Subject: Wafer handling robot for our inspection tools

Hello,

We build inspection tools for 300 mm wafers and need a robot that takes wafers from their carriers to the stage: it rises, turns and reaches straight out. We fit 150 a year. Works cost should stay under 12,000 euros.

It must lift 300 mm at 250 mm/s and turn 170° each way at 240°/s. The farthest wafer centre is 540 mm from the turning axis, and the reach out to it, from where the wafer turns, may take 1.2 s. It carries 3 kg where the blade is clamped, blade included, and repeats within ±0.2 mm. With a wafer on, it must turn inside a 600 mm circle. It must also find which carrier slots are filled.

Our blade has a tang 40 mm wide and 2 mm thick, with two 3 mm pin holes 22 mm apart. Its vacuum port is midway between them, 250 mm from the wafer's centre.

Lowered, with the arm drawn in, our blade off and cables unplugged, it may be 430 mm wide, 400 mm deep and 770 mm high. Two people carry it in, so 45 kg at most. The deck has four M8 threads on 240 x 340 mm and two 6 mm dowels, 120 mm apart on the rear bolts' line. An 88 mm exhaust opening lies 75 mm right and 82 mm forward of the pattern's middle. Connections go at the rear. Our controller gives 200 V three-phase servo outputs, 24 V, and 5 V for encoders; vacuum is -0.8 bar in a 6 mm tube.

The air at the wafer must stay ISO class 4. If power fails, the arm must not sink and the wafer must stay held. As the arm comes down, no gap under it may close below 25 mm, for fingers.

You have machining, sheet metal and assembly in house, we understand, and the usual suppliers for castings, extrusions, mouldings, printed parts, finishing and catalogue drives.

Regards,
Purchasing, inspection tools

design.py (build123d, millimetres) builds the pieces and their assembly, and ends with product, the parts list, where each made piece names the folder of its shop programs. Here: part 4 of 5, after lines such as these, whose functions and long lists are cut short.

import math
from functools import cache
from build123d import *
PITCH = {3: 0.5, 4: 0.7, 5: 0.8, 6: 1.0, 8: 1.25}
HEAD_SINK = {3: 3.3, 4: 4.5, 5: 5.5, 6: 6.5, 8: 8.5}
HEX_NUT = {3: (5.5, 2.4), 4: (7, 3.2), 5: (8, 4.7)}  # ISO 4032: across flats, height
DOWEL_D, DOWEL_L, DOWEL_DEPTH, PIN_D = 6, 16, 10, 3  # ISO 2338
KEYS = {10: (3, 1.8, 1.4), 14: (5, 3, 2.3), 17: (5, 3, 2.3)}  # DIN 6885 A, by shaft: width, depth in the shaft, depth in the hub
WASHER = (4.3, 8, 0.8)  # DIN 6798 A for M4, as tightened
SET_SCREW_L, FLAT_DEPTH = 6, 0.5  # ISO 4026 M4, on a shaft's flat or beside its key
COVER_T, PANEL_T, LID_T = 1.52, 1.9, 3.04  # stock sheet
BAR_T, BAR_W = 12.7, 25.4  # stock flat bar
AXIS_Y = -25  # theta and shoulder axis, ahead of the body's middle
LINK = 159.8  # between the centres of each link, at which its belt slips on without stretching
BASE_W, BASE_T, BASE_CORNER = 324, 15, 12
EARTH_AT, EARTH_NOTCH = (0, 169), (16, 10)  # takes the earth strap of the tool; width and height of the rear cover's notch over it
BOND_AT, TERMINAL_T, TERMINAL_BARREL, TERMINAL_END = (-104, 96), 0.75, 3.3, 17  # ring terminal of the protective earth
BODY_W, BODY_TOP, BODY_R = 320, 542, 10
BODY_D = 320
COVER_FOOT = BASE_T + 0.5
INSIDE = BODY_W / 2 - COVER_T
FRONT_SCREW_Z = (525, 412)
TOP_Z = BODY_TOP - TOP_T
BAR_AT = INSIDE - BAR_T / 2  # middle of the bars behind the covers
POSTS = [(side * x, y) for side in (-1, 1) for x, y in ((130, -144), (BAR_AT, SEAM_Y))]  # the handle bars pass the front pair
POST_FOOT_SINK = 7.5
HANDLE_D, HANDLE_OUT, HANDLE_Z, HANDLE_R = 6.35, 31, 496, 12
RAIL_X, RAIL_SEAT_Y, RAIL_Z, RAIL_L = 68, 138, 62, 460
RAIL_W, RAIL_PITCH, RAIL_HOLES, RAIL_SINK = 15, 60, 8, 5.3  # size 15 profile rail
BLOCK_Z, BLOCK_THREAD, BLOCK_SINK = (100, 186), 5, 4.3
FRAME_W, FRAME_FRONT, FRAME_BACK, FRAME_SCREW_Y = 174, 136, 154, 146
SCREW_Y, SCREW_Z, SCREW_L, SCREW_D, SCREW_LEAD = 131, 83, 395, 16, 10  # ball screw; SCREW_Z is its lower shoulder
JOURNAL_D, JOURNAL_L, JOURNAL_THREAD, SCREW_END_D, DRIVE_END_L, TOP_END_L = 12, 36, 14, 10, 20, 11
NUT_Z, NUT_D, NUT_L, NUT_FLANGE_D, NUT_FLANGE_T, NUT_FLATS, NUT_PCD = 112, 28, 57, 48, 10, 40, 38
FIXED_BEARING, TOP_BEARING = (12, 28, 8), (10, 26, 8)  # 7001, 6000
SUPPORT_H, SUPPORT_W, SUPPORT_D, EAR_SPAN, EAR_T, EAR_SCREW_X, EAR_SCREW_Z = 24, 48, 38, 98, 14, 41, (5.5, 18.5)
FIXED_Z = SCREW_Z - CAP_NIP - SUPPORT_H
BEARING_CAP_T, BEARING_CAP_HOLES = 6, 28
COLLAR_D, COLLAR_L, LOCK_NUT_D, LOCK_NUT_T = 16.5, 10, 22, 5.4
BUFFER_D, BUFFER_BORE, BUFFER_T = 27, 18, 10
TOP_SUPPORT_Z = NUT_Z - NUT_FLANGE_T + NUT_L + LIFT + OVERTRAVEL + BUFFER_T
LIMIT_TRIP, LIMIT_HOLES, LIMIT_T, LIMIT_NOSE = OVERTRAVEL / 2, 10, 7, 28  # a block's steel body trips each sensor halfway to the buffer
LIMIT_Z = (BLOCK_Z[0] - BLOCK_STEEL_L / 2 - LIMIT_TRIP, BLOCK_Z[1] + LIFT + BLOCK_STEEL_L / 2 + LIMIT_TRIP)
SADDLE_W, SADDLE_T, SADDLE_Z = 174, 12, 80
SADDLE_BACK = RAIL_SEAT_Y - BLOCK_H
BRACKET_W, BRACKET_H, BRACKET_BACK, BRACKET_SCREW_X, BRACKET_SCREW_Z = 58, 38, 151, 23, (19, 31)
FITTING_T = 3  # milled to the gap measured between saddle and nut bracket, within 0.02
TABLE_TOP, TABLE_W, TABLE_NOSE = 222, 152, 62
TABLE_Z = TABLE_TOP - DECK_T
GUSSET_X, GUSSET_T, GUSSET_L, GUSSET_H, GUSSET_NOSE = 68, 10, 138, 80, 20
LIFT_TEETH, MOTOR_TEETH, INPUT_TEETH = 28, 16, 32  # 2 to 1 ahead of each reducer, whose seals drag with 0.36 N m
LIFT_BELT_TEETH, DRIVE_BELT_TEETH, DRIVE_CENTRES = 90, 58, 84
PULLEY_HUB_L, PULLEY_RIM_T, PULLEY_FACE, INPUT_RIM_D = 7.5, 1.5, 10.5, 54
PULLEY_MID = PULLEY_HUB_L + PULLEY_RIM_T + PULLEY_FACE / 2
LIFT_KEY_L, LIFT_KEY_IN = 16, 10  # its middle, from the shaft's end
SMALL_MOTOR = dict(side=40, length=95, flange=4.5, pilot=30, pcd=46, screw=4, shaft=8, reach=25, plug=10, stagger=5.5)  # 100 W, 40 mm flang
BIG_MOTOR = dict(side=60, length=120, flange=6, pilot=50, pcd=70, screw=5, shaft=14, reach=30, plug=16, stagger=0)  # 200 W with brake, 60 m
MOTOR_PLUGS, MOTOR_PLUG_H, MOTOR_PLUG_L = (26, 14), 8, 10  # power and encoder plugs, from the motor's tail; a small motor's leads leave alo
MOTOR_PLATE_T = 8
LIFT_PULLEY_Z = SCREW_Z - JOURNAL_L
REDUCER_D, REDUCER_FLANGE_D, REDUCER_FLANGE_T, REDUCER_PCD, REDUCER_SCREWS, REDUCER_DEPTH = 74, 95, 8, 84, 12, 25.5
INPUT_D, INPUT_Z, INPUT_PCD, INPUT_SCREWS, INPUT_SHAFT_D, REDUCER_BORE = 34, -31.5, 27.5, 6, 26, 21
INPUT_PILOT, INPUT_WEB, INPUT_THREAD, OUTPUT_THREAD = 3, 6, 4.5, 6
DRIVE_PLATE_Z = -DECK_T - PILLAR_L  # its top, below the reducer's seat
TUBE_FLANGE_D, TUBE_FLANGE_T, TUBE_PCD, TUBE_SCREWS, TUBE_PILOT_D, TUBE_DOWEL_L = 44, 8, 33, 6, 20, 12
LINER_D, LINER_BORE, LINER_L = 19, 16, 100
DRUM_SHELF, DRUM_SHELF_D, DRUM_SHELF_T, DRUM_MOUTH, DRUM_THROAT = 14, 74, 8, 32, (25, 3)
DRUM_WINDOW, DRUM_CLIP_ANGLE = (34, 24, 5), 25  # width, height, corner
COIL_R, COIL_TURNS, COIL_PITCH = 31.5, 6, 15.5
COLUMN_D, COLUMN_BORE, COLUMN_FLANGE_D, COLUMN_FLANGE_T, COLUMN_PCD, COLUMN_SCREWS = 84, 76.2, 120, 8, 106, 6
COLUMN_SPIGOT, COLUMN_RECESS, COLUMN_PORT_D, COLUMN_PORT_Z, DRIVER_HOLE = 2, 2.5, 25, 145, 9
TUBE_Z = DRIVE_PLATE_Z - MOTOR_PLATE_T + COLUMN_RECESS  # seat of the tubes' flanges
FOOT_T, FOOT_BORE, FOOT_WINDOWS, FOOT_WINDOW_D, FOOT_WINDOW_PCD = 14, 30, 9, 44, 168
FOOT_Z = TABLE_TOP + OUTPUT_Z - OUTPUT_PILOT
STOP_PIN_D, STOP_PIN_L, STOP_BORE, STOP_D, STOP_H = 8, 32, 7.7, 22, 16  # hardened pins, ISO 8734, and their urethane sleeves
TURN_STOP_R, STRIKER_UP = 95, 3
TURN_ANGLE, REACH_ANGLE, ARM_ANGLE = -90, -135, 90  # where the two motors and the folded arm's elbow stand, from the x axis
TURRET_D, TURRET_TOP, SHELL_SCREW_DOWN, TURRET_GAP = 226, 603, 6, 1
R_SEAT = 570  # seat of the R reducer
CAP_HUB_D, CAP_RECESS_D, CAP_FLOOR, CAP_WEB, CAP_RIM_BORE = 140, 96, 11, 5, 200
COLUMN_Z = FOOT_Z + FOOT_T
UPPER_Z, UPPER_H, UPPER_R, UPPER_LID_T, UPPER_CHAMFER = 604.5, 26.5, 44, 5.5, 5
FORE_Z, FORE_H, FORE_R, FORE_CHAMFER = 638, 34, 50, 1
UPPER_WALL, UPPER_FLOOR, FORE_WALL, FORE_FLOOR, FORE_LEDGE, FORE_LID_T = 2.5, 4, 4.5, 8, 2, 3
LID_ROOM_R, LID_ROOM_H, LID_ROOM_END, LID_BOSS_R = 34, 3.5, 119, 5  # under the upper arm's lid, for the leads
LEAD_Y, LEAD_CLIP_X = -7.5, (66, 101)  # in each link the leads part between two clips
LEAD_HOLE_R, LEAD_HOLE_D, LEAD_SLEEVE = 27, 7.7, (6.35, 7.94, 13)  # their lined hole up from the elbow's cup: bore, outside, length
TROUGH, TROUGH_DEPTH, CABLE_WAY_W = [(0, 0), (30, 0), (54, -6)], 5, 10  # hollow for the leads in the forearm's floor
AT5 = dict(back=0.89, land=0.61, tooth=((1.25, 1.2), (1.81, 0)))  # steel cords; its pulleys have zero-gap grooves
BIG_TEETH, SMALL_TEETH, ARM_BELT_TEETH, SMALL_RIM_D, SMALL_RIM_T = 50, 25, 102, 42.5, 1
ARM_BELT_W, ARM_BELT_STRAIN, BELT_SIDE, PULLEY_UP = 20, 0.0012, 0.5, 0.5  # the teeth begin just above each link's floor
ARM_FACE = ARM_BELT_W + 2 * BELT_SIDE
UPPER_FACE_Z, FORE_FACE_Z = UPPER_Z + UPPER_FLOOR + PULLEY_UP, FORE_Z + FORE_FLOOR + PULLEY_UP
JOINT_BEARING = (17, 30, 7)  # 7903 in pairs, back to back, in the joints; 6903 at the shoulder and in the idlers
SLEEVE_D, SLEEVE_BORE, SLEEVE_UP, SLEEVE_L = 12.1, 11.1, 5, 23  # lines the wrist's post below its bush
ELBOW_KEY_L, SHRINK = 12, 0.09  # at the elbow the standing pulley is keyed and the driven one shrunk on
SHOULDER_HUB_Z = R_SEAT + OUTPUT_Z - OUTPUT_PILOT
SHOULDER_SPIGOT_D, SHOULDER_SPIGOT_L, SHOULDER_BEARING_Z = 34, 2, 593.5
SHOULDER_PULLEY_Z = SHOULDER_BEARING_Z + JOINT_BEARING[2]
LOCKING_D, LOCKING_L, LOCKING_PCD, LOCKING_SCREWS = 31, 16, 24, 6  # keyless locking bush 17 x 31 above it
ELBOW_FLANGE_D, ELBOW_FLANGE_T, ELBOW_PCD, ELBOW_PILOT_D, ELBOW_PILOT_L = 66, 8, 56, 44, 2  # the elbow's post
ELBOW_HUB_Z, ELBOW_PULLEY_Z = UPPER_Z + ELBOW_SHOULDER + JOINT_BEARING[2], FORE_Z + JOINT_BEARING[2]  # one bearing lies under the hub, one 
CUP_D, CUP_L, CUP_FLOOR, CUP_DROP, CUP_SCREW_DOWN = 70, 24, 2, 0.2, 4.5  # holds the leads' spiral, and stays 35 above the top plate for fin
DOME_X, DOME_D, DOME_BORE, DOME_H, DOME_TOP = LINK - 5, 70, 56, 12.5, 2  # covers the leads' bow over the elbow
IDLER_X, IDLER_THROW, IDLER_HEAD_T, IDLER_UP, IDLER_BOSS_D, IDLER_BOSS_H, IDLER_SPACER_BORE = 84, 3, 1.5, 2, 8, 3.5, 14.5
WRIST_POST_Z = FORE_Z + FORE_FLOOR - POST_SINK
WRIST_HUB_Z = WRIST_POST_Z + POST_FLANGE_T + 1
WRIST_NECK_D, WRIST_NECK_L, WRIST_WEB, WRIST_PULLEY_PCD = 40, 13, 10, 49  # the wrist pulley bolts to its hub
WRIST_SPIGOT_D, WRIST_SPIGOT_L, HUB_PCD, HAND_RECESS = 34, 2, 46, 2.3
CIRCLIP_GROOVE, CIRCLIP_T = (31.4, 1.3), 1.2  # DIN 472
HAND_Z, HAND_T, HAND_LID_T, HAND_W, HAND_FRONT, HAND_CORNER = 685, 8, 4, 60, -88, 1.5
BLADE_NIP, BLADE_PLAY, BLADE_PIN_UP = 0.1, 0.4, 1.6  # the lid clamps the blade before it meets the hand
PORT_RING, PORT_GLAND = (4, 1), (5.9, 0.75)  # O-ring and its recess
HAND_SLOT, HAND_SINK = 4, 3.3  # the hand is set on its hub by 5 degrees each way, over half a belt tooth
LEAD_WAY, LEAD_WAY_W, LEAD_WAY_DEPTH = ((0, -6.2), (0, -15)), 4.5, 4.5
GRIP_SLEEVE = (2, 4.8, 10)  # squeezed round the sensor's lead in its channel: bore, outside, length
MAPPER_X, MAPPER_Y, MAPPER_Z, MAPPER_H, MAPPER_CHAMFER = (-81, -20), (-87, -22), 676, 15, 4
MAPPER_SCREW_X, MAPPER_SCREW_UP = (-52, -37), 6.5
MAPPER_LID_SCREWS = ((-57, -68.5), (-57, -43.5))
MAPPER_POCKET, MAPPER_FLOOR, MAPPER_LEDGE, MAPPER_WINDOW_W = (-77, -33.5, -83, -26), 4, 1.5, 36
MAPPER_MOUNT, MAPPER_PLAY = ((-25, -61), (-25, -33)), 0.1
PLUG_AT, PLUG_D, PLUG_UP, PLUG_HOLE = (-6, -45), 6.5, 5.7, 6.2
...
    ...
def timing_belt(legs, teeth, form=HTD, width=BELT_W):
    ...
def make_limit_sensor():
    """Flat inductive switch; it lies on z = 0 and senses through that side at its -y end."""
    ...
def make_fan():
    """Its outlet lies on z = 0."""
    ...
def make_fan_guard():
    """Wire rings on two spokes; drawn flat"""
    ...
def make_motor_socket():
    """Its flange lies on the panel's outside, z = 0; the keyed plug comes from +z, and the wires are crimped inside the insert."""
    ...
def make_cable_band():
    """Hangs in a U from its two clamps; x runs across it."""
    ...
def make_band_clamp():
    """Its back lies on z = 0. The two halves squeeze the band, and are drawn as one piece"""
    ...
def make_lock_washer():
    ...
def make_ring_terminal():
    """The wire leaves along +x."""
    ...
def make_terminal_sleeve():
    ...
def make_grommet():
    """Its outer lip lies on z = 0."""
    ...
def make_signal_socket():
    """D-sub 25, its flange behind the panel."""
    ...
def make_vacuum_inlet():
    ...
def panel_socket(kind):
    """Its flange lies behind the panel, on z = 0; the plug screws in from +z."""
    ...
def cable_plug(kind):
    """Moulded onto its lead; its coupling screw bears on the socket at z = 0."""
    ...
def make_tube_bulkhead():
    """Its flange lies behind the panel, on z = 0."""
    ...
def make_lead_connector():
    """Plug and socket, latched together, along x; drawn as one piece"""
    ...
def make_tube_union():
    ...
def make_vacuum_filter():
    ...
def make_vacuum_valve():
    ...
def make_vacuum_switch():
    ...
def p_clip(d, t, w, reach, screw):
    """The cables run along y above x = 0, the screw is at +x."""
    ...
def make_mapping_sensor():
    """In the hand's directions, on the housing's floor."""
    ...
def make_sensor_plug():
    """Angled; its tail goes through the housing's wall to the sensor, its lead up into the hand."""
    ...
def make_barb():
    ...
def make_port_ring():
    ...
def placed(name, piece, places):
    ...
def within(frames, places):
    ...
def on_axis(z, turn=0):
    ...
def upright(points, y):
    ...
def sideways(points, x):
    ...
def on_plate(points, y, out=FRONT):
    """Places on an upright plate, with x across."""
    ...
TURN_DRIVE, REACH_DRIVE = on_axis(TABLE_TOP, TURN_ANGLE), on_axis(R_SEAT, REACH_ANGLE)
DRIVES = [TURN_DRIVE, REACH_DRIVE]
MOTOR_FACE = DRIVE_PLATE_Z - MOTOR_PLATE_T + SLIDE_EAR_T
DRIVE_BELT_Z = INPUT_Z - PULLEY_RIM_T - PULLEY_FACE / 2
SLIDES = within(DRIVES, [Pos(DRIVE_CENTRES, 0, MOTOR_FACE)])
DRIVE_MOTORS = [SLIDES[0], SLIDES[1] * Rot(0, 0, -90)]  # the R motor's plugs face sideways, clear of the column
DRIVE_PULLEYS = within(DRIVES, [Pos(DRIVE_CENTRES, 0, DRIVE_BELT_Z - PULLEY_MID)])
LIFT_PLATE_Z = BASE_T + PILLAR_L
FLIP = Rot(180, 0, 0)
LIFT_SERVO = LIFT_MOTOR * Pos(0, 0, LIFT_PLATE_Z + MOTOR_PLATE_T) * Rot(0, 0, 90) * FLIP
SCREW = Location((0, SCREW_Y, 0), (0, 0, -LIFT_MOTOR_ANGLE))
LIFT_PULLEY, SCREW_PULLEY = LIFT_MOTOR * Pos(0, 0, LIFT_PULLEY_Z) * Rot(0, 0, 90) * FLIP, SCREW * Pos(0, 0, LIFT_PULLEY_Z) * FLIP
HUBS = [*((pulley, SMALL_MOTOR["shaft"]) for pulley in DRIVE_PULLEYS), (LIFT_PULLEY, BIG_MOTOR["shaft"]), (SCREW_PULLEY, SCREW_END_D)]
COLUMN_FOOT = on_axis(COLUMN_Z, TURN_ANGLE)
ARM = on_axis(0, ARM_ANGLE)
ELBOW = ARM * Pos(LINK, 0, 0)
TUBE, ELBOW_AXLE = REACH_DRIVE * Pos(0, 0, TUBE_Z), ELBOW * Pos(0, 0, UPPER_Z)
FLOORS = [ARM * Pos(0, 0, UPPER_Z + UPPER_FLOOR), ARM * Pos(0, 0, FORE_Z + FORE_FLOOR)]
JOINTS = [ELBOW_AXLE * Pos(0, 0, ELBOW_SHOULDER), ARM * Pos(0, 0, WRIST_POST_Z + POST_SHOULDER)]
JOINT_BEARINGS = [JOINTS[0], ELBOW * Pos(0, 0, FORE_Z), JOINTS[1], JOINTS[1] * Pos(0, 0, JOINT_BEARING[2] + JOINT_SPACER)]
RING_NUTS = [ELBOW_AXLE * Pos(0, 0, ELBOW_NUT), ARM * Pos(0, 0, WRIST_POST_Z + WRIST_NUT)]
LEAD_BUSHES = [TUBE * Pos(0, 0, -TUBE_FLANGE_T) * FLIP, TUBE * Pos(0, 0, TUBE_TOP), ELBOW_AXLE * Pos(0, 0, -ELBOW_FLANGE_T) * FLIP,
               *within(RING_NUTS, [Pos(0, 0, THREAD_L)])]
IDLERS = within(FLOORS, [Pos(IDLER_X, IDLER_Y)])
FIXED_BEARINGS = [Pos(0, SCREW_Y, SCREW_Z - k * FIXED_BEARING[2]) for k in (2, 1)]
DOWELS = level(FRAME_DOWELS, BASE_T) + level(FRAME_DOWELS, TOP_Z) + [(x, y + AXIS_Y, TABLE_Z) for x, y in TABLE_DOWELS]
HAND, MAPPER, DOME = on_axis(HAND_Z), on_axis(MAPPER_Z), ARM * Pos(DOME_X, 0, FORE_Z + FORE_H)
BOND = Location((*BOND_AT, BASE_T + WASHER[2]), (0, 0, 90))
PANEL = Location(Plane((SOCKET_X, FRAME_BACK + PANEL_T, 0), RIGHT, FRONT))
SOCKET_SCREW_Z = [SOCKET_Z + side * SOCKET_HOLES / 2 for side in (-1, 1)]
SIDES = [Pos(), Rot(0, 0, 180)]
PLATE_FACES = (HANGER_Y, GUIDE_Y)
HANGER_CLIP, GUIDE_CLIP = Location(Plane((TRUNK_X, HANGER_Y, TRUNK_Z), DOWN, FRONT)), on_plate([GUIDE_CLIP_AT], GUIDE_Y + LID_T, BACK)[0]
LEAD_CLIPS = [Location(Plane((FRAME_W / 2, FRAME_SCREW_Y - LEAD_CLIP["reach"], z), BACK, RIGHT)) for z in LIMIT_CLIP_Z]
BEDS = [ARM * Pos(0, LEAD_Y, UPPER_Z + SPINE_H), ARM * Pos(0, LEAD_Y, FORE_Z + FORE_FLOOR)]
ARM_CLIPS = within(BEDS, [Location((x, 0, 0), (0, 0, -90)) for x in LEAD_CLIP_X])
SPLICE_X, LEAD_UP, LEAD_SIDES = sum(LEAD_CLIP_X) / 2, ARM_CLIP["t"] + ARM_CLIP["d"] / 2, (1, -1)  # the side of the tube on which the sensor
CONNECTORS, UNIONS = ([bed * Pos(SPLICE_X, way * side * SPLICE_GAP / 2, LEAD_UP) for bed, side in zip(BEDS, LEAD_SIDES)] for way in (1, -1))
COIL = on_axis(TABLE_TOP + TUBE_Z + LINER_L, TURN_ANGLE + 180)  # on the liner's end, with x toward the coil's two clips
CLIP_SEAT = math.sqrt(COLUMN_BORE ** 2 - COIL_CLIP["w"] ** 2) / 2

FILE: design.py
COIL_CLIPS = [COIL * Location((COIL_R, 0, DRUM_SHELF), (0, 0, 180)), COLUMN_FOOT * Location(Plane((-CLIP_SEAT, 0, COLUMN_PORT_Z - COIL_CLIP["reach"]), UP, RIGHT))]
PLUG_PANEL = Location(Plane((-GUSSET_X - GUSSET_T / 2 - PANEL_T, 0, 0), BACK, RIGHT))
POWER_WAY, ENCODER_WAY, TUBE_WAY, MAPPER_WAY = within([PLUG_PANEL], [Pos(*way) for way in PLUG_WAYS])
GRIP_WAY = (Vector(PLUG_AT) - Vector(LEAD_WAY[1])).normalized()
GRIP = HAND * Location(Plane((Vector(PLUG_AT) + Vector(LEAD_WAY[1]) - GRIP_WAY * GRIP_SLEEVE[2]) / 2 + (0, 0, HAND_T - LEAD_WAY_DEPTH / 2), UP, GRIP_WAY))


def clip_screw(clip):
    return Pos(clip["reach"], 0, 2 * clip["t"])


def in_keyway(shaft, z, way=RIGHT):
    return Location(Plane((way[0] * keyway_floor(shaft), 0, z), UP, way))


def set_screws(pulley, bore):
    flat = 0 if bore in KEYS else FLAT_DEPTH
    return within([pulley], facing([(bore / 2 - flat + SET_SCREW_L, 0, PULLEY_HUB_L / 2)], RIGHT) + facing([(0, bore / 2 + SET_SCREW_L, PULLEY_HUB_L / 2)], BACK))


def radial(angles, radius, z):
    return [Location(Plane((*polar(radius, angle), z), UP, (*polar(1, angle), 0))) for angle in angles]


def motor_bolts(motor):
    return facing(level(ring(motor["pcd"], 4, 45), -motor["flange"]), DOWN)


def motor_nuts(motor):
    return facing(level(ring(motor["pcd"], 4, 45), MOTOR_PLATE_T))


def side_screws(points):
    return facing(sideways(points, BODY_W / 2), RIGHT) + facing(sideways(points, -BODY_W / 2), LEFT)


def on_panel(heights, y=FRAME_BACK):
    return [Location(Plane((SOCKET_X, y, z), RIGHT, BACK)) for z in heights]


if __name__ == "__main__":
    assembly = Compound(children=[
        *placed("Base plate", make_base_plate(), [Pos()]),  # Base plate
        *placed("Earth screw", button_screw(4, 8), [Pos(*EARTH_AT, BASE_T)]),  # Earth screw
        *placed("Lock washer", make_lock_washer(), [Pos(*BOND_AT, BASE_T), on_axis(TURRET_TOP) * Pos(*HATCH_EARTH)]),  # Lock washer
        *placed("Ring terminal", make_ring_terminal(), [BOND]),  # Ring terminal
        *placed("Terminal sleeve", make_terminal_sleeve(), [BOND]),  # Terminal sleeve
        *placed("Bonding screw", button_screw(4, 8), [BOND * Pos(0, 0, TERMINAL_T)]),  # Bonding screw
        *placed("Upright frame", make_upright_frame(), [Pos(0, RAIL_SEAT_Y, BASE_T)]),  # Upright frame
        *placed("Dowel", dowel(DOWEL_D, DOWEL_L), within([Pos(0, 0, -DOWEL_L / 2)], facing(DOWELS))),  # Dowel
        *placed("Frame foot screw", cap_screw(8, 20), facing(level(FRAME_FOOT_SCREWS, HEAD_SINK[8]), DOWN)),  # Frame foot screw
        *placed("Frame head screw", cap_screw(6, 16), facing(level(FRAME_HEAD_SCREWS, BODY_TOP - HEAD_SINK[6]))),  # Frame head screw
        *placed("Top plate", make_top_plate(), [Pos(0, 0, TOP_Z)]),  # Top plate
        *placed("Side post", make_side_post(), [Pos(x, y, BASE_T) for x, y in POSTS]),  # Side post
        *placed("Post foot screw", cap_screw(4, 16), facing(level(POST_SCREWS, POST_FOOT_SINK), DOWN)),  # Post foot screw
        *placed("Post head screw", cap_screw(4, 16), facing(level(POST_SCREWS, BODY_TOP - HEAD_SINK[4]))),  # Post head screw
        *placed("Front bracket", make_front_bracket(), [Pos(0, -BAR_AT, TOP_Z)]),  # Front bracket
        *placed("Handle bar", make_handle_bar(), within(SIDES, [Pos(BAR_AT, 0, TOP_Z)])),  # Handle bar
        *placed("Hanger screw", cap_screw(4, 16), facing(level(HANGER_SCREWS, BODY_TOP - HEAD_SINK[4]))),  # Hanger screw
        *placed("Handle", make_handle(), within(SIDES, [Pos(BODY_W / 2, 0, HANDLE_Z)])),  # Handle
        *placed("Handle screw", cap_screw(4, 10), within(SIDES, facing(sideways(HANDLE_ENDS, INSIDE - BAR_T), LEFT))),  # Handle screw
        *placed("Handle bar screw", button_screw(4, 8), side_screws(HANDLE_BAR_SIDE)),  # Handle bar screw
        *placed("Front cover", make_front_cover(), [Pos(0, 0, COVER_FOOT)]),  # Front cover
        *placed("Rear cover", make_rear_cover(), [Pos(0, 0, COVER_FOOT)]),  # Rear cover
        *placed("Front cover screw", button_screw(4, 8), facing([(0, -BODY_D / 2, z) for z in FRONT_SCREW_Z], FRONT) + side_screws(FRONT_COVER_SIDE)),  # Front cover screw
        *placed("Rear cover screw", button_screw(4, 8), side_screws(REAR_COVER_SIDE)),  # Rear cover screw
        # lift
        *placed("Rail", make_rail(), [Location(Plane((x, RAIL_SEAT_Y, RAIL_Z + RAIL_L / 2), UP, FRONT)) for x in (-RAIL_X, RAIL_X)]),  # Rail
        *placed("Rail block", make_rail_block(), [Location(Plane((x, RAIL_SEAT_Y, z), UP, FRONT)) for x, z in BLOCKS]),  # Rail block
        *placed("Rail screw", cap_screw(4, 20), facing(upright(RAIL_SCREWS, RAIL_SEAT_Y - RAIL_W + RAIL_SINK), FRONT)),  # Rail screw
        *placed("Ball screw", make_ball_screw(), [SCREW * Pos(0, 0, SCREW_Z)]),  # Ball screw
        *placed("Ball nut", make_ball_nut(), [Pos(0, SCREW_Y, NUT_Z)]),  # Ball nut
        *placed("Nut bracket", make_nut_bracket(), [Pos(0, SCREW_Y, NUT_Z)]),  # Nut bracket
        *placed("Ball nut screw", cap_screw(5, 20), within([Pos(0, SCREW_Y, NUT_Z)], facing(level(NUT_SCREWS, -NUT_FLANGE_T), DOWN))),  # Ball nut screw
        *placed("Fixed support", make_fixed_support(), [Pos(0, SCREW_Y, FIXED_Z)]),  # Fixed support
        *placed("Top support", make_top_support(), [Pos(0, SCREW_Y, TOP_SUPPORT_Z)]),  # Top support
        *placed("Support screw", cap_screw(5, 25), facing(upright(SUPPORT_SCREWS, FRAME_FRONT - EAR_T), FRONT)),  # Support screw
        *placed("Fixed bearing inner ring", inner_ring(*FIXED_BEARING), FIXED_BEARINGS),  # Fixed bearing inner ring
        *placed("Fixed bearing outer ring", outer_ring(*FIXED_BEARING), FIXED_BEARINGS),  # Fixed bearing outer ring
        *placed("Top bearing inner ring", inner_ring(*TOP_BEARING), [Pos(0, SCREW_Y, SCREW_Z + SCREW_L)]),  # Top bearing inner ring
        *placed("Top bearing outer ring", outer_ring(*TOP_BEARING), [Pos(0, SCREW_Y, SCREW_Z + SCREW_L)]),  # Top bearing outer ring
        *placed("Screw circlip", circlip(9.6, 13.6, 1), [Pos(0, SCREW_Y, SCREW_Z + SCREW_L + TOP_BEARING[2])]),  # Screw circlip
        *placed("Bearing cap", make_bearing_cap(), [Pos(0, SCREW_Y, SCREW_Z)]),  # Bearing cap
        *placed("Bearing cap screw", button_screw(4, 12), within([Pos(0, SCREW_Y, SCREW_Z)], facing(level(BEARING_CAP_SCREWS, BEARING_CAP_T)))),  # Bearing cap screw
        *placed("Lift buffer", tube(BUFFER_BORE, BUFFER_D, BUFFER_T), [Pos(0, SCREW_Y, SCREW_Z + BEARING_CAP_T), Pos(0, SCREW_Y, TOP_SUPPORT_Z - BUFFER_T)]),  # Lift buffer
        *placed("Screw collar", make_screw_collar(), [Pos(0, SCREW_Y, SCREW_Z - 2 * FIXED_BEARING[2] - COLLAR_L)]),  # Screw collar
        *placed("Screw lock nut", make_lock_nut(), [Pos(0, SCREW_Y, SCREW_Z - 2 * FIXED_BEARING[2] - COLLAR_L) * FLIP]),  # Screw lock nut
        *placed("Screw pulley", hub_pulley(LIFT_TEETH, SCREW_END_D), [SCREW_PULLEY]),  # Screw pulley
        *placed("Screw key", make_key(SCREW_END_D, LIFT_KEY_L), [SCREW * in_keyway(SCREW_END_D, LIFT_PULLEY_Z - DRIVE_END_L + LIFT_KEY_IN, LEFT)]),  # Screw key
        *placed("Lift motor pulley", hub_pulley(LIFT_TEETH, BIG_MOTOR["shaft"]), [LIFT_PULLEY]),  # Lift motor pulley
        *placed("Lift motor key", make_key(BIG_MOTOR["shaft"], LIFT_KEY_L), [LIFT_SERVO * in_keyway(BIG_MOTOR["shaft"], BIG_MOTOR["reach"] - LIFT_KEY_IN, LEFT)]),  # Lift motor key
        *placed("Lift belt", timing_belt(LIFT_RUN, LIFT_BELT_TEETH), [SCREW * Pos(0, 0, LIFT_PULLEY_Z - PULLEY_MID)]),  # Lift belt
        *placed("Lift motor", servo_case(BIG_MOTOR), [LIFT_SERVO]),  # Lift motor
        *placed("Lift motor shaft", servo_shaft(BIG_MOTOR), [LIFT_SERVO]),  # Lift motor shaft
        *placed("Lift motor plate", make_lift_motor_plate(), [LIFT_MOTOR * Pos(0, 0, LIFT_PLATE_Z)]),  # Lift motor plate
        *placed("Lift motor screw", cap_screw(5, 20), within([LIFT_SERVO], motor_bolts(BIG_MOTOR))),  # Lift motor screw
        *placed("Lift motor nut", hexagon(*HEX_NUT[5], 5), within([LIFT_SERVO], motor_nuts(BIG_MOTOR))),  # Lift motor nut
        *placed("Limit sensor", make_limit_sensor(), [Location(Plane((FRAME_W / 2, FRAME_SCREW_Y, z), DOWN, RIGHT)) for z in LIMIT_Z]),  # Limit sensor
        *placed("Limit sensor screw", cap_screw(3, 12), facing([(FRAME_W / 2 + LIMIT_T, FRAME_SCREW_Y, z) for z in LIMIT_SCREW_Z], RIGHT)),  # Limit sensor screw
        # carriage
        *placed("Saddle", make_saddle(), [Pos(0, SADDLE_BACK, SADDLE_Z)]),  # Saddle
        *placed("Block screw", cap_screw(4, 12), facing(upright(BLOCK_SCREWS, SADDLE_BACK - SADDLE_T + BLOCK_SINK), FRONT)),  # Block screw
        *placed("Fitting plate", make_fitting_plate(), on_plate([(0, NUT_Z)], SADDLE_BACK + FITTING_T)),  # Fitting plate
        *placed("Bracket screw", cap_screw(5, 50), facing([(x, BRACKET_BACK, NUT_Z + z) for x, z in BRACKET_SCREWS], BACK)),  # Bracket screw
        *placed("Gusset", make_gusset(), [Pos(x, SADDLE_BACK - SADDLE_T, TABLE_Z) for x in (-GUSSET_X, GUSSET_X)]),  # Gusset
        *placed("Gusset screw", cap_screw(5, 16), facing(upright(GUSSET_SCREWS, SADDLE_BACK - HEAD_SINK[5]), BACK)),  # Gusset screw
        *placed("Table", make_table(), [on_axis(TABLE_TOP)]),  # Table
        *placed("Table screw", cap_screw(5, 20), within([on_axis(TABLE_TOP)], facing(level(TABLE_SCREWS, -HEAD_SINK[5])))),  # Table screw
        *placed("Turn buffer", tube(STOP_BORE, STOP_D, STOP_H), [on_axis(TABLE_TOP) * Pos(0, TURN_STOP_R)]),  # Turn buffer
        # the two rotary drives: theta first, R second
        *placed("Reducer housing", make_reducer_housing(), DRIVES),  # Reducer housing
        *placed("Reducer output", make_reducer_output(), DRIVES),  # Reducer output
        *placed("Reducer input shaft", make_reducer_input(), DRIVES),  # Reducer input shaft
        *placed("Reducer screw", cap_screw(3, 16), within(DRIVES, facing(level(REDUCER_HOLES, REDUCER_FLANGE_T)))),  # Reducer screw
        *placed("Input pulley", make_input_pulley(), within(DRIVES, [Pos(0, 0, INPUT_Z)])),  # Input pulley
        *placed("Input pulley screw", cap_screw(3, 10), within(DRIVES, facing(level(INPUT_HOLES, INPUT_Z - INPUT_WEB), DOWN))),  # Input pulley screw
        *placed("Drive plate", make_drive_plate(), within(DRIVES, [Pos(0, 0, DRIVE_PLATE_Z)])),  # Drive plate
        *placed("Pillar", make_pillar(), within(DRIVES, facing(level(PILLARS, DRIVE_PLATE_Z))) + facing(level(LIFT_PILLAR_HOLES, BASE_T))),  # Pillar
        *placed("Pillar screw", cap_screw(5, 55), within([TURN_DRIVE], facing(level(PILLARS, DRIVE_PLATE_Z - MOTOR_PLATE_T), DOWN)) + facing(level(LIFT_PILLAR_HOLES, LIFT_PLATE_Z + MOTOR_PLATE_T))),  # Pillar screw
        *placed("Cap screw", cap_screw(5, 80), within([REACH_DRIVE], facing(level(PILLARS, CAP_FLOOR)))),  # Cap screw
        *placed("Motor slide", make_motor_slide(), SLIDES),  # Motor slide
        *placed("Slide screw", cap_screw(4, 12), within(SLIDES, facing(level(SLIDE_SCREWS, MOTOR_PLATE_T)))),  # Slide screw
        *placed("Drive motor", servo_case(SMALL_MOTOR), DRIVE_MOTORS),  # Drive motor
        *placed("Drive motor shaft", servo_shaft(SMALL_MOTOR), SLIDES),  # Drive motor shaft
        *placed("Drive motor screw", cap_screw(4, 12), within(SLIDES, motor_bolts(SMALL_MOTOR))),  # Drive motor screw
        *placed("Drive motor pulley", hub_pulley(MOTOR_TEETH, SMALL_MOTOR["shaft"], MOTOR_PHASE, flanges=1), DRIVE_PULLEYS),  # Drive motor pulley
        *placed("Set screw", make_set_screw(), [p for pulley, bore in HUBS for p in set_screws(pulley, bore)]),  # Set screw
        *placed("Drive belt", timing_belt(DRIVE_RUN, DRIVE_BELT_TEETH), within(DRIVES, [Pos(0, 0, DRIVE_BELT_Z)])),  # Drive belt
        *placed("Cable liner", make_cable_liner(), [TURN_DRIVE * Pos(0, 0, TUBE_Z)]),  # Cable liner

        *placed("Cable drum", make_cable_drum(), [COIL * Rot(0, 0, -DRUM_CLIP_ANGLE)]),  # Cable drum
        *placed("Shoulder tube", make_shoulder_tube(), [TUBE]),  # Shoulder tube
        *placed("Tube dowel", dowel(DOWEL_D, TUBE_DOWEL_L), [TUBE * Pos(*TUBE_DOWEL, MOTOR_PLATE_T - COLUMN_RECESS - TUBE_DOWEL_L)]),  # Tube dowel
        *placed("Tube screw", cap_screw(4, 12), within(DRIVES, facing(level(TUBE_HOLES, DRIVE_PLATE_Z)))),  # Tube screw
        # turret
        *placed("Turret foot", make_turret_foot(), [on_axis(FOOT_Z, TURN_ANGLE)]),  # Turret foot
        *placed("Turret foot screw", cap_screw(4, 10), within([on_axis(FOOT_Z)], facing(level(OUTPUT_HOLES, FOOT_T - COLUMN_RECESS - HEAD_SINK[4])))),  # Turret foot screw
        *placed("Turn stop pin", dowel(STOP_PIN_D, STOP_PIN_L), [on_axis(TABLE_TOP + STRIKER_UP) * Pos(0, -TURN_STOP_R), on_axis(TABLE_Z) * Pos(0, TURN_STOP_R)]),  # Turn stop pin
        *placed("Column", make_column(), [COLUMN_FOOT]),  # Column
        *placed("Column grommet", make_grommet(), within([COLUMN_FOOT], facing([(COLUMN_D / 2, 0, COLUMN_PORT_Z)], RIGHT))),  # Column grommet
        *placed("Column screw", cap_screw(5, 16), within([COLUMN_FOOT], facing(level(COLUMN_HOLES, COLUMN_FLANGE_T)))),  # Column screw
        *placed("Turret cap", make_turret_cap(), [REACH_DRIVE]),  # Turret cap
        *placed("Swing stop pin", dowel(STOP_PIN_D, STOP_PIN_L), within([REACH_DRIVE], facing(level(SWING_STOPS, CAP_FLOOR + STOP_H - STOP_PIN_L)))),  # Swing stop pin
        *placed("Swing buffer", tube(STOP_BORE, STOP_D, STOP_H), within([REACH_DRIVE], facing(level(SWING_STOPS, CAP_FLOOR)))),  # Swing buffer
        *placed("Cap cover", make_cap_cover(), [on_axis(TURRET_TOP - LID_T)]),  # Cap cover
        *placed("Motor hatch", make_motor_hatch(), [on_axis(TURRET_TOP - LID_T)]),  # Motor hatch
        *placed("Cap cover screw", flat_screw(3, 8), within([on_axis(TURRET_TOP)], facing(level(CAP_COVER_HOLES + HATCH_HOLES, 0)))),  # Cap cover screw
        *placed("Hatch earth screw", button_screw(4, 10), [on_axis(TURRET_TOP + WASHER[2]) * Pos(*HATCH_EARTH)]),  # Hatch earth screw
        *placed("Turret shell", make_turret_shell(), [on_axis(TURRET_TOP)]),  # Turret shell
        *placed("Shell screw", button_screw(3, 8), within([on_axis(TURRET_TOP)], radial(SHELL_ANGLES, TURRET_D / 2, -SHELL_SCREW_DOWN))),  # Shell screw
        # arm
        *placed("Shoulder hub", make_shoulder_hub(), [on_axis(SHOULDER_HUB_Z, REACH_ANGLE)]),  # Shoulder hub
        *placed("Steady bearing inner ring", inner_ring(*JOINT_BEARING), [on_axis(SHOULDER_BEARING_Z)]),  # Steady bearing inner ring
        *placed("Steady bearing outer ring", outer_ring(*JOINT_BEARING), [on_axis(SHOULDER_BEARING_Z)]),  # Steady bearing outer ring
        *placed("Upper arm", make_upper_arm(), [ARM * Pos(0, 0, UPPER_Z)]),  # Upper arm
        *placed("Shoulder screw", flat_screw(4, 25), within(FLOORS[:1], facing(level(OUTPUT_HOLES, 0)))),  # Shoulder screw
        *placed("Shoulder pulley", make_shoulder_pulley(), [on_axis(SHOULDER_PULLEY_Z, REACH_ANGLE)]),  # Shoulder pulley
        *placed("Locking bush", make_locking_bush(), [TUBE * Pos(0, 0, TUBE_TOP - LOCKING_L)]),  # Locking bush
        *placed("Elbow key", make_key(JOINT_BEARING[0], ELBOW_KEY_L), [ELBOW_AXLE * in_keyway(JOINT_BEARING[0], ELBOW_KEY)]),  # Elbow key
        *placed("Ring nut", make_ring_nut(), RING_NUTS),  # Ring nut
        *placed("Joint bearing inner ring", inner_ring(*JOINT_BEARING), JOINT_BEARINGS),  # Joint bearing inner ring
        *placed("Joint bearing outer ring", outer_ring(*JOINT_BEARING), JOINT_BEARINGS),  # Joint bearing outer ring
        *placed("Elbow spacer", make_elbow_spacer(), [JOINTS[0] * Pos(0, 0, JOINT_BEARING[2])]),  # Elbow spacer
        *placed("Inner spacer", make_inner_spacer(), [JOINTS[1] * Pos(0, 0, JOINT_BEARING[2])]),  # Inner spacer
        *placed("Outer spacer", make_outer_spacer(), [JOINTS[1] * Pos(0, 0, JOINT_BEARING[2])]),  # Outer spacer
        *placed("Elbow post", make_elbow_post(), [ELBOW_AXLE]),  # Elbow post
        *placed("Lead bush", make_lead_bush(), LEAD_BUSHES),  # Lead bush
        *placed("Wrist lead sleeve", tube(SLEEVE_BORE, SLEEVE_D, SLEEVE_L), [on_axis(WRIST_POST_Z + SLEEVE_UP)]),  # Wrist lead sleeve
        *placed("Elbow post screw", flat_screw(4, 12), within([ELBOW_AXLE], facing(level(ELBOW_POST_HOLES, UPPER_FLOOR)))),  # Elbow post screw
        *placed("Elbow lead sleeve", tube(*LEAD_SLEEVE), [ELBOW_AXLE * Pos(-LEAD_HOLE_R, 0, (UPPER_FLOOR - ELBOW_FLANGE_T - LEAD_SLEEVE[2]) / 2)]),  # Elbow lead sleeve
        *placed("Elbow cup", make_elbow_cup(), [ELBOW_AXLE * Pos(0, 0, -CUP_DROP)]),  # Elbow cup
        *placed("Cup screw", button_screw(3, 6), within([ELBOW_AXLE], radial(CUP_ANGLES, CUP_D / 2, -CUP_SCREW_DOWN))),  # Cup screw
        *placed("Elbow hub", make_elbow_hub(), [ELBOW * Pos(0, 0, ELBOW_HUB_Z)]),  # Elbow hub
        *placed("Elbow hub pulley", make_elbow_hub_pulley(), JOINTS[:1]),  # Elbow hub pulley
        *placed("Elbow hub screw", cap_screw(3, 10), within([ELBOW], facing(level(ELBOW_HOLES, FORE_Z + FORE_FLOOR - HEAD_SINK[3])))),  # Elbow hub screw
        *placed("Elbow pulley", make_elbow_pulley(), [ELBOW * Pos(0, 0, ELBOW_PULLEY_Z)]),  # Elbow pulley
        *placed("Arm belt", timing_belt(ARM_RUN, ARM_BELT_TEETH, AT5, ARM_BELT_W), within(FLOORS, [Pos(0, 0, PULLEY_UP + ARM_FACE / 2)])),  # Arm belt
        *placed("Idler eccentric", make_idler_eccentric(), IDLERS),  # Idler eccentric
        *placed("Idler bearing", make_idler_bearing(), within(IDLERS, [Pos(0, 0, IDLER_UP), Pos(0, 0, IDLER_UP + JOINT_BEARING[2])])),  # Idler bearing
        *placed("Idler roller", make_idler_roller(), IDLERS),  # Idler roller
        *placed("Idler spacer", make_idler_spacer(), IDLERS),  # Idler spacer
        *placed("Idler screw", button_screw(4, 20), within(FLOORS, [Pos(*IDLER_SCREW, IDLER_H)])),  # Idler screw
        *placed("Upper arm lid", make_upper_arm_lid(), [ARM * Pos(0, 0, UPPER_Z + UPPER_H)]),  # Upper arm lid
        *placed("Elbow lid", make_elbow_lid(), [ARM * Pos(0, 0, UPPER_Z + UPPER_H)]),  # Elbow lid
        *placed("Upper lid screw", cap_screw(3, 8), within([ARM], facing(level(UPPER_LID_SCREWS + ELBOW_LID_SCREWS, UPPER_Z + UPPER_H + UPPER_LID_T - HEAD_SINK[3])))),  # Upper lid screw
        *placed("Forearm", make_forearm(), [ARM * Pos(0, 0, FORE_Z)]),  # Forearm
        *placed("Forearm lid", make_forearm_lid(), [ARM * Pos(0, 0, FORE_Z + FORE_H - FORE_LID_T)]),  # Forearm lid
        *placed("Forearm lid screw", flat_screw(3, 8), within([ARM], facing(level(FORE_LID_SCREWS, FORE_Z + FORE_H)))),  # Forearm lid screw
        *placed("Elbow dome", make_elbow_dome(), [DOME]),  # Elbow dome
        *placed("Dome screw", flat_screw(3, 8), within([DOME], facing(level(DOME_HOLES, -FORE_LID_T), DOWN))),  # Dome screw
        *placed("Wrist post", make_wrist_post(), [ARM * Pos(0, 0, WRIST_POST_Z)]),  # Wrist post
        *placed("Wrist post screw", flat_screw(4, 12), within([ARM], facing(level(POST_HOLES, FORE_Z), DOWN))),  # Wrist post screw
        *placed("Wrist hub", make_wrist_hub(), [on_axis(WRIST_HUB_Z)]),  # Wrist hub
        *placed("Wrist pulley", make_wrist_pulley(), [on_axis(FORE_FACE_Z)]),  # Wrist pulley
        *placed("Wrist pulley screw", cap_screw(3, 16), within([on_axis(WRIST_HUB_Z)], facing(level(WRIST_PULLEY_HOLES, WRIST_NECK_L - WRIST_WEB), DOWN))),  # Wrist pulley screw
        *placed("Wrist circlip", circlip(26, CIRCLIP_GROOVE[0], CIRCLIP_T), [JOINTS[1] * Pos(0, 0, -CIRCLIP_T)]),  # Wrist circlip
        # hand
        *placed("Hand", make_hand(), [HAND]),  # Hand
        *placed("Hand screw", cap_screw(3, 12), within([HAND], facing(level(WRIST_HOLES, HAND_T - HAND_SINK)))),  # Hand screw
        *placed("Hand lid", make_hand_lid(), [HAND * Pos(0, 0, HAND_T)]),  # Hand lid
        *placed("Hand lid screw", flat_screw(3, 10), within([HAND], facing(level(HAND_SCREWS, HAND_T + HAND_LID_T)))),  # Hand lid screw
        *placed("Hand pin", dowel(PIN_D, 8), within([HAND], facing(level(HAND_DOWELS, HAND_T - 5)))),  # Hand pin
        *placed("Blade pin", dowel(PIN_D, 6), within([HAND], facing(level(BLADE_PINS, HAND_T + BLADE_PIN_UP - 6)))),  # Blade pin
        *placed("Vacuum barb", make_barb(), [HAND * Pos(0, 0, HAND_RECESS - 2.5)]),  # Vacuum barb
        *placed("Port O-ring", make_port_ring(), [HAND * Pos(0, 0, HAND_T - PORT_GLAND[1] + PORT_RING[1] / 2)]),  # Port O-ring
        *placed("Mapper housing", make_mapper_housing(), [MAPPER]),  # Mapper housing
        *placed("Mapper mount screw", flat_screw(3, 14), within([HAND], facing(level(MAPPER_MOUNT, HAND_T)))),  # Mapper mount screw
        *placed("Mapping sensor", make_mapping_sensor(), [MAPPER * Pos(0, 0, MAPPER_FLOOR)]),  # Mapping sensor
        *placed("Sensor plug", make_sensor_plug(), [MAPPER * Pos(*PLUG_AT, PLUG_UP)]),  # Sensor plug
        *placed("Mapper lid", make_mapper_lid(), [MAPPER * Pos(0, 0, MAPPER_H - LID_T)]),  # Mapper lid
        *placed("Mapper lid screw", flat_screw(3, 14), within([MAPPER], facing(level(MAPPER_LID_SCREWS, MAPPER_H)))),  # Mapper lid screw
        *placed("Mapper side screw", button_screw(3, 8), within([MAPPER], facing([(x, MAPPER_Y[0], MAPPER_SCREW_UP) for x in MAPPER_SCREW_X], FRONT))),  # Mapper side screw
        # electrics and vacuum
        *placed("Connector panel", make_connector_panel(), [PANEL]),  # Connector panel
        *placed("Panel screw", button_screw(4, 8), facing([(PANEL_SCREW_X, FRAME_BACK + PANEL_T, z) for z in PANEL_SCREW_Z], BACK)),  # Panel screw
        *placed("Motor socket", make_motor_socket(), on_panel([SOCKET_Z], FRAME_BACK + PANEL_T)),  # Motor socket
        *placed("Socket screw", cap_screw(3, 10), on_panel(SOCKET_SCREW_Z, FRAME_BACK + PANEL_T + SOCKET_FLANGE[2])),  # Socket screw
        *placed("Socket nut", hexagon(*HEX_NUT[3], 3), on_panel(SOCKET_SCREW_Z, FRAME_BACK - HEX_NUT[3][1])),  # Socket nut
        *placed("Signal socket", make_signal_socket(), on_panel([SIGNAL_Z])),  # Signal socket
        *placed("Jack post", standoff(3, 5, JACK_POST_H, 6, 3.2), on_panel([SIGNAL_Z + side * SIGNAL_HOLES / 2 for side in (-1, 1)], FRAME_BACK + PANEL_T)),  # Jack post
        *placed("Vacuum inlet", make_vacuum_inlet(), on_panel([INLET_Z])),  # Vacuum inlet
        *placed("Vacuum inlet nut", hexagon(17, 4, 14), on_panel([INLET_Z], FRAME_BACK + PANEL_T)),  # Vacuum inlet nut
        *placed("Fan", make_fan(), [Pos(*FAN_AT, BASE_T)]),  # Fan
        *placed("Fan guard", make_fan_guard(), [Pos(*FAN_AT, BASE_T + FAN_T)]),  # Fan guard
        *placed("Fan screw", cap_screw(4, 35), facing(level(FAN_SCREWS, BASE_T + FAN_T + GUARD_T))),  # Fan screw
        *placed("Junction board", make_junction_board(), [Pos(*BOARD_AT, BASE_T + STANDOFF_H)]),  # Junction board
        *placed("Board standoff", standoff(3, 5.5, STANDOFF_H, 6, 6), facing(level(STANDOFFS, BASE_T))),  # Board standoff
        *placed("Board screw", button_screw(3, 6), facing(level(STANDOFFS, BASE_T + STANDOFF_H + BOARD_T))),  # Board screw
        *placed("Vacuum filter", make_vacuum_filter(), [Pos(*FILTER_AT, BASE_T)]),  # Vacuum filter
        *placed("Vacuum valve", make_vacuum_valve(), [Pos(*VALVE_AT, BASE_T)]),  # Vacuum valve
        *placed("Vacuum switch", make_vacuum_switch(), [Pos(*SWITCH_AT, BASE_T)]),  # Vacuum switch
        *placed("Vacuum unit screw", cap_screw(3, 8), facing(level(UNIT_SCREWS, BASE_T + UNIT_FOOT_T))),  # Vacuum unit screw
        *placed("Band hanger", make_band_hanger(), on_plate([(0, 0)], HANGER_Y + LID_T)),  # Band hanger
        *placed("Band hanger screw", cap_screw(4, 10), on_plate(HANGER_HOLES, HANGER_Y + LID_T, BACK)),  # Band hanger screw
        *placed("Band guide", make_band_guide(), on_plate([(0, 0)], GUIDE_Y + LID_T)),  # Band guide
        *placed("Band guide screw", button_screw(4, 10), on_plate(GUIDE_HOLES, GUIDE_Y)),  # Band guide screw
        *placed("Cable band", make_cable_band(), [Pos(BAND_X, 0, 0)]),  # Cable band
        *placed("Band clamp", make_band_clamp(), [p for y, z in zip(PLATE_FACES, BAND_ENDS) for p in on_plate([(BAND_X, z - BAND_CLAMP_H / 2)], y)]),  # Band clamp
        *placed("Band clamp screw", button_screw(4, 12), [p for y, holes in zip(PLATE_FACES, BAND_SCREWS) for p in on_plate(holes, y + LID_T, BACK)]),  # Band clamp screw
        *placed("Hanger clip", p_clip(**MOTOR_CLIP), [HANGER_CLIP]),  # Hanger clip
        *placed("Guide clip", p_clip(**TRUNK_CLIP), [GUIDE_CLIP]),  # Guide clip
        *placed("Clip screw", button_screw(4, 10), on_plate(TRUNK_CLIP_SCREWS[:1], HANGER_Y + LID_T, BACK)),  # Clip screw
        *placed("Guide clip screw", flat_screw(4, 10), on_plate(TRUNK_CLIP_SCREWS[1:], GUIDE_Y)),  # Guide clip screw
        *placed("Clip nut", hexagon(*HEX_NUT[4], 4), [HANGER_CLIP * clip_screw(MOTOR_CLIP), GUIDE_CLIP * clip_screw(TRUNK_CLIP)]),  # Clip nut
        *placed("Lead clip", p_clip(**LEAD_CLIP), LEAD_CLIPS),  # Lead clip
        *placed("Lead clip screw", button_screw(3, 6), within(LEAD_CLIPS, [clip_screw(LEAD_CLIP)])),  # Lead clip screw
        *placed("Plug panel", make_plug_panel(), [PLUG_PANEL]),  # Plug panel
        *placed("Plug panel screw", button_screw(4, 8), within([PLUG_PANEL], facing(level(PLUG_PANEL_SCREWS, 0), DOWN))),  # Plug panel screw
        *placed("Power socket", panel_socket(M12), [POWER_WAY]),  # Power socket
        *placed("Power socket nut", hexagon(*M12["nut"], M12["thread"]), [POWER_WAY * Pos(0, 0, PANEL_T)]),  # Power socket nut
        *placed("Power plug", cable_plug(M12), [POWER_WAY * Pos(0, 0, M12["length"])]),  # Power plug
        *placed("Encoder socket", panel_socket(M8), [ENCODER_WAY]),  # Encoder socket
        *placed("Encoder plug", cable_plug(M8), [ENCODER_WAY * Pos(0, 0, M8["length"])]),  # Encoder plug
        *placed("Mapper socket", panel_socket(M8), [MAPPER_WAY]),  # Mapper socket
        *placed("Mapper plug", cable_plug(M8), [MAPPER_WAY * Pos(0, 0, M8["length"])]),  # Mapper plug
        *placed("Tube bulkhead", make_tube_bulkhead(), [TUBE_WAY]),  # Tube bulkhead
        *placed("Bulkhead nut", hexagon(*M8["nut"], M8["thread"]), within([ENCODER_WAY, MAPPER_WAY, TUBE_WAY], [Pos(0, 0, PANEL_T)])),  # Bulkhead nut
        *placed("Coil clip", p_clip(**COIL_CLIP), COIL_CLIPS),  # Coil clip
        *placed("Coil clip screw", button_screw(4, 8), within(COIL_CLIPS, [clip_screw(COIL_CLIP)])),  # Coil clip screw
        *placed("Arm clip", p_clip(**ARM_CLIP), ARM_CLIPS),  # Arm clip
        *placed("Arm clip screw", button_screw(3, 6), within(ARM_CLIPS, [clip_screw(ARM_CLIP)])),  # Arm clip screw
        *placed("Lead connector", make_lead_connector(), CONNECTORS),  # Lead connector
        *placed("Tube union", make_tube_union(), within(UNIONS, [Rot(0, 90, 0)])),  # Tube union
        *placed("Grip sleeve", tube(*GRIP_SLEEVE), [GRIP]),  # Grip sleeve
    ])

    # ============================================================ cables
    def lead(d, finish, corners):
        """A cable through corners of (body, x, y, z), each rounded to a little over three diameters, or to a fifth figure, where there is room."""
        bodies, points = [c[0] for c in corners], [Vector(c[1:4]) for c in corners]
        ways = [(b - a).normalized() for a, b in zip(points, points[1:])]
        halves = [0, *(math.tan(math.radians(a.get_angle(b)) / 2) for a, b in zip(ways, ways[1:])), 0]
        room = [(points[k + 1] - points[k]).length / max(halves[k] + halves[k + 1], 1e-6) for k in range(len(ways))]
        marks = [(bodies[0], points[0], ways[0])]
        for k in range(1, len(points) - 1):
            radius = min(*(corners[k][4:] or [3 * d + (1 if points[k].Z > BODY_TOP else 8)]), room[k - 1], room[k])
            marks.append((bodies[k], points[k] - ways[k - 1] * radius * halves[k], ways[k - 1]))
            if halves[k] > 0.5:
                inward = (ways[k] - ways[k - 1]).normalized()
                marks.append((bodies[k], points[k] + inward * radius * (math.hypot(1, halves[k]) - 1), (ways[k] + ways[k - 1]).normalized()))
            marks.append((bodies[k], points[k] + ways[k] * radius * halves[k], ways[k]))
        marks.append((bodies[-1], points[-1], ways[-1]))
        kept = [m for m, after in zip(marks, marks[1:]) if (m[1] - after[1]).length > 1.5] + marks[-1:]
        return {"d": d, "finish": finish, "through": [[body, [round(v, 2) for v in p], [round(v, 3) for v in way]] for body, p, way in kept]}

    def strand(corners, left, up=0):
        """One lead's place in a bundle that starts level and follows corners."""
        points = [Vector(c[1:4]) for c in corners]
        ways = [(b - a).normalized() for a, b in zip(points, points[1:])]
        offset, moved = Vector(UP).cross(ways[0]) * left + Vector(UP) * up, []
        for k, (corner, point) in enumerate(zip(corners, points)):
            before, after = ways[max(k - 1, 0)], ways[min(k, len(ways) - 1)]
            mitre = (before + after).normalized()
            moved.append((corner[0], *(point + offset - before * (offset.dot(mitre) / before.dot(mitre))), *corner[4:]))
            if before.get_angle(after) > 0.01:
                offset = offset.rotate(Axis((0, 0, 0), before.cross(after)), before.get_angle(after))
        return moved

    def on(body, frame, *points):
        return [(body, *(frame * Pos(*p)).position) for p in points]

    def fixed(*points):
        return [("frame", *p) for p in points]

    def to_board(plug, aside=0):
        x, y = BOARD_AT[0] + BOARD_PLUGS[plug][0], BOARD_AT[1] + BOARD_PLUGS[plug][1] - aside
        return lambda z: fixed((x, y, z), (x, y, BASE_T + STANDOFF_H + BOARD_T))

    def coil(body, frame, radii, levels, angles):
        """Corners, 60 degrees apart, of a coil or spiral about the frame's axis."""
        shares = [k / (len(angles) - 1) for k in range(len(angles))]
        corners = on(body, frame, *[(*polar((radii[0] + (radii[1] - radii[0]) * share) / math.cos(math.radians(30)), angle),
                                     levels[0] + (levels[1] - levels[0]) * share) for share, angle in zip(shares, angles)])
        return [(*corner, max(radii)) for corner in corners]

    # The trunk's four leads lie one above the other in a heat-set coil of six turns on the drum, clipped below to the drum and above to the column.
    # At the ends of theta the coil's radius is 29.2 and 34.2, clear of drum and column, and seven diameters of the thickest lead.
    # It is put on the drum before the column goes over it; its plugs go down the liner one at a time, the thickest first.
    # For each lead: its place in the clips (outward, up), and its level in the coil.
    TRUNK = {"power": (0, -2, -2), "tube": (2.4, 0, 1.6), "mapper": (-2.5, 0, 4.2), "encoder": (0, 2, 7.3)}
    RING_UP = COIL_CLIP["t"] + COIL_CLIP["d"] / 2
    LOW_Z, HIGH_Z, HIGH_R = DRUM_SHELF + RING_UP, COLUMN_Z + COLUMN_PORT_Z - COIL_CLIP["reach"] - COIL.position.Z, CLIP_SEAT - RING_UP

    def trunk(name, way, reach, onward):
        """From its plug on the panel up the liner, out of the drum's window, round the coil, and on from the upper clip."""
        (out, up, storey), half = TRUNK[name], 3 * COIL_TURNS
        down = strand(on("carriage", COIL, (COIL_R, 0, LOW_Z), (COIL_R, -16, LOW_Z), (11, -24, 30), (-4, 3, 30), (0, 0, -10), (0, 0, -LINER_L)), out, up)
        turns = coil("turret", COIL, (COIL_R, COIL_R), [LOW_Z + storey + COIL_PITCH * k for k in (0.25, COIL_TURNS - 0.25)], range(90, 360 * COIL_TURNS - 89, 60))
        near, (_, x, y, _) = on("carriage", COIL, (COIL_R + out, 18, LOW_Z + up)), down[-1]
        return [*on("carriage", way, (0, 0, reach), (0, 0, reach + 12)), ("carriage", x, y, way.position.Z), *down[-2:0:-1], (*near[0], COIL_R),
                *[("carriage", *corner[1:]) for corner in turns[:half]], *turns[half:],
                *strand(on("turret", COIL, (HIGH_R, -18, HIGH_Z)) + onward, -out, up)]

    DROP_Y, FLOOR_Z = GUIDE_Y + LID_T + TRUNK_CLIP["t"] + TRUNK_CLIP["d"] / 2, BASE_T + 5

    # The band is bought with its six leads in its pockets and their connectors on; each lead is drawn up to the band's ends
    def pocket_x(k):
        return BAND_X + (k - 2.5) * BAND_PITCH

    def into_band(run, k):
        return [*run, ("carriage", pocket_x(k), BAND_Y[0], run[-1][3]), ("carriage", pocket_x(k), BAND_Y[0], BAND_ENDS[0])]

    def out_of_band(k):
        """Over the guide's top, and down through the clip behind it."""
        (x, z), (dx, dy), top = GUIDE_CLIP_AT, (0, 0) if k == 2 else polar(4.5, 180 - 72 * (k - (k > 2))), BAND_ENDS[1] + 26
        return fixed((pocket_x(k), BAND_Y[1], BAND_ENDS[1]), (pocket_x(k), BAND_Y[1], top + dy), (x + dx, DROP_Y + 28 + dy, top + dy),
                     (x + dx, DROP_Y + 28 + dy, z + 50), (x + dx, DROP_Y + dy, z + 15), (x + dx, DROP_Y + dy, z - 15))

    def from_panel(way, kind, k):
        (start,) = on("carriage", way, (0, 0, -kind["back"]))
        return into_band([start, ("carriage", pocket_x(k), *start[2:])], k)

    def along_motor(body, motor, plug, way, end):
        """Out of a small motor's plug toward its flange (1) or its tail (-1), as far as a level of the motor."""
        x, y = -(SMALL_MOTOR["side"] + MOTOR_PLUG_H) / 2, (2 * plug - 1) * SMALL_MOTOR["stagger"]
        return on(body, motor, (x, y, MOTOR_PLUGS[plug] - SMALL_MOTOR["length"] + way * MOTOR_PLUG_L / 2), (x, y, end))

    def reach_lead(name, plug, way, kind):
        """Hangs in a loop outside the column, long enough for the motor to lift out of its hatch with the plugs on."""
        run = along_motor("turret", DRIVE_MOTORS[1], plug, -1, -223 - 6 * plug)
        port = HIGH_Z + COIL_CLIP["reach"]
        onward = on("turret", COIL, (HIGH_R, 26, HIGH_Z), (-20, 0, port), (-COLUMN_D / 2 - 22 - 5 * plug, 0, port))
        inside = trunk(name, way, kind["length"] + kind["plug"][1], [(*onward[0], 14.5), *onward[1:]])
        return [*inside, ("turret", *inside[-1][1:3], run[1][3]), *run[::-1]]

    def turn_lead(plug, k):
        """Round the liner's mouth to the hanger's clip."""
        z, y = TRUNK_Z + (2.3 if plug == 0 else -2.5), HANGER_Y - MOTOR_CLIP["t"] - MOTOR_CLIP["d"] / 2
        run = along_motor("carriage", DRIVE_MOTORS[0], plug, 1, z - TABLE_TOP - MOTOR_FACE)
        return into_band([*run, ("carriage", 22, AXIS_Y - 10, z), ("carriage", 10, y, z), ("carriage", TRUNK_X - 14, y, z)], k)

    def lift_lead(plug, z, aside=0):
        out, up = -BIG_MOTOR["side"] / 2 - MOTOR_PLUG_H, MOTOR_PLUGS[plug] - BIG_MOTOR["length"]
        start = on("frame", LIFT_SERVO, (out, aside, up), (out - 22 - 8 * plug, aside, up))
        return [*start, *fixed((*start[1][1:3], z))]

    def to_socket(run, dx):
        x = SOCKET_X + dx
        return [*run, *fixed((*run[-1][1:3], SOCKET_Z), (x, FRAME_BACK - SOCKET_BACK - 10, SOCKET_Z), (x, FRAME_BACK - SOCKET_BACK, SOCKET_Z))]

    def under_band(run, lane, plug, z, floor=FLOOR_Z):
        """Down to the base, forward under the band's loop, and up to a plug of the board."""
        return [*run, *fixed((lane, run[-1][2], 60), (lane, run[-1][2], floor), (lane, 5, floor), (lane, -35, z)), *to_board(plug)(z)]

    # The vacuum tube and the sensor's lead go to the hand in three lengths, which part in each link, so that hand, links and turret come off by themselves.
    # Each lead's connector is threaded first and the tube after it. At the elbow they bow over the post, go down it,
    # and lie one on the other in a spiral in the cup, which shares the elbow's twist with the run in the post.
    TROUGH_Z, BOW_Z = FORE_Z + FORE_FLOOR - TROUGH_DEPTH + 2.3, FORE_Z + FORE_H + DOME_H - DOME_TOP - 3
    CUP_Z, OVER_Z = UPPER_Z - CUP_DROP - CUP_L + CUP_FLOOR + 3, UPPER_Z + UPPER_H + LID_ROOM_H / 2 - 0.5
    ASIDE = {"tube": -1, "mapper": 1.55}

    def splice(name, link, end):
        """From a contact of the connector or a barb of the union (-1 or 1 along the link) to the clip."""
        body, aside = ("upper arm", "forearm")[link], ASIDE[name] * LEAD_SIDES[link]
        at = (UNIONS if name == "tube" else CONNECTORS)[link]
        return on(body, at, (end * (UNION_L / 2 - 2), 0, 0), (end * (CONNECTOR[0] / 2 + 1), 0, 0)) + on(body, BEDS[link], (SPLICE_X + end * 13, aside, LEAD_UP))

    def to_hand(name):
        way = strand([*on("forearm", BEDS[1], (LEAD_CLIP_X[0], 0, LEAD_UP), (LEAD_CLIP_X[0] - 7, 0, LEAD_UP)),
                      *on("forearm", ARM, (44, -3, TROUGH_Z), (28, -1, TROUGH_Z), (0, -1, TROUGH_Z), (0, -1, TROUGH_Z + 16))], ASIDE[name])
        run, (x, y, _) = HAND_T - LEAD_WAY_DEPTH / 2, Vector(PLUG_AT) + GRIP_WAY
        ends = {"tube": [(0, 0, -12), (0, 0, -3)], "mapper": [(1.3, -2.3, -11), (0, -5.9, run), (*LEAD_WAY[1], run), (x, y, run), (x, y, -0.5)]}
        return [*splice(name, 1, -1), *way[1:], *on("hand", HAND, *ends[name])]

    def round_elbow(name):
        way = strand([*on("forearm", BEDS[1], (LEAD_CLIP_X[1], 0, LEAD_UP), (LINK - 30, 0, LEAD_UP)), *on("forearm", ELBOW, (-26, -4, BOW_Z), (0, 0, BOW_Z), (0, 0, FORE_Z)),
                      *on("upper arm", ELBOW, (0, 0.5, UPPER_Z + 4), (0, 1.5, CUP_Z), (0, -22, CUP_Z)),
                      *coil("upper arm", ELBOW, (22, 28), (CUP_Z, CUP_Z), range(-30, 451, 60)),
                      *on("upper arm", ELBOW, (-LEAD_HOLE_R, 17, CUP_Z), (-LEAD_HOLE_R, 0, CUP_Z), (-LEAD_HOLE_R, 0, UPPER_Z + 12)),
                      *on("upper arm", BEDS[0], (LEAD_CLIP_X[1] + 9, 0, LEAD_UP), (LEAD_CLIP_X[1], 0, LEAD_UP))], -ASIDE[name])
        return [*splice(name, 1, 1), *way[1:-2], *on("upper arm", BEDS[0], (LEAD_CLIP_X[1] + 9, ASIDE[name], LEAD_UP)), *splice(name, 0, 1)[::-1]]

    def to_shoulder(name, way, reach):
        down = strand([*on("upper arm", BEDS[0], (LEAD_CLIP_X[0], 0, LEAD_UP), (LEAD_CLIP_X[0] - 7, 0, LEAD_UP)),
                       *on("upper arm", ARM, (46, -3, OVER_Z), (0, 0, OVER_Z), (0, 0, R_SEAT)), *on("turret", TUBE, (0, 0, -TUBE_FLANGE_T - 10))], -ASIDE[name])
        bend, rise = on("turret", COIL, (HIGH_R, 20, HIGH_Z), (0, 0, HIGH_Z + 50))
        up = trunk(name, way, reach, [(*bend, 10.5), rise])
        return [*up, *down[:0:-1], *splice(name, 0, -1)[::-1]]

    VAC_Z, LIMIT_X = BASE_T + PORT_UP, FRAME_W / 2 + LEAD_CLIP["t"] + LEAD_CLIP["d"] / 2
    LIMIT_Y = FRAME_SCREW_Y - LEAD_CLIP["reach"]
    BLACK, GREY, BLUE = "black rubber", "grey plastic", "blue plastic"

    # ============================================================ pieces
    def made(material, finish, *names):
        return {name: {"folder": name.lower().replace(" ", "_"), "material": material, "finish": finish} for name in names}

    def standard(size, *names, finish="stainless steel"):
        return {name: {"bought": size, "finish": finish} for name in names}

    def unit(bought, material, finish, grams, **more):
        return {"bought": bought, "material": material, "finish": finish, "grams": grams, **more}

    def thread(d, start, end, pitch=None, male=False):
        return {"male": male, "d": d, "pitch": pitch or PITCH[d], "from": list(start), "to": list(end)}
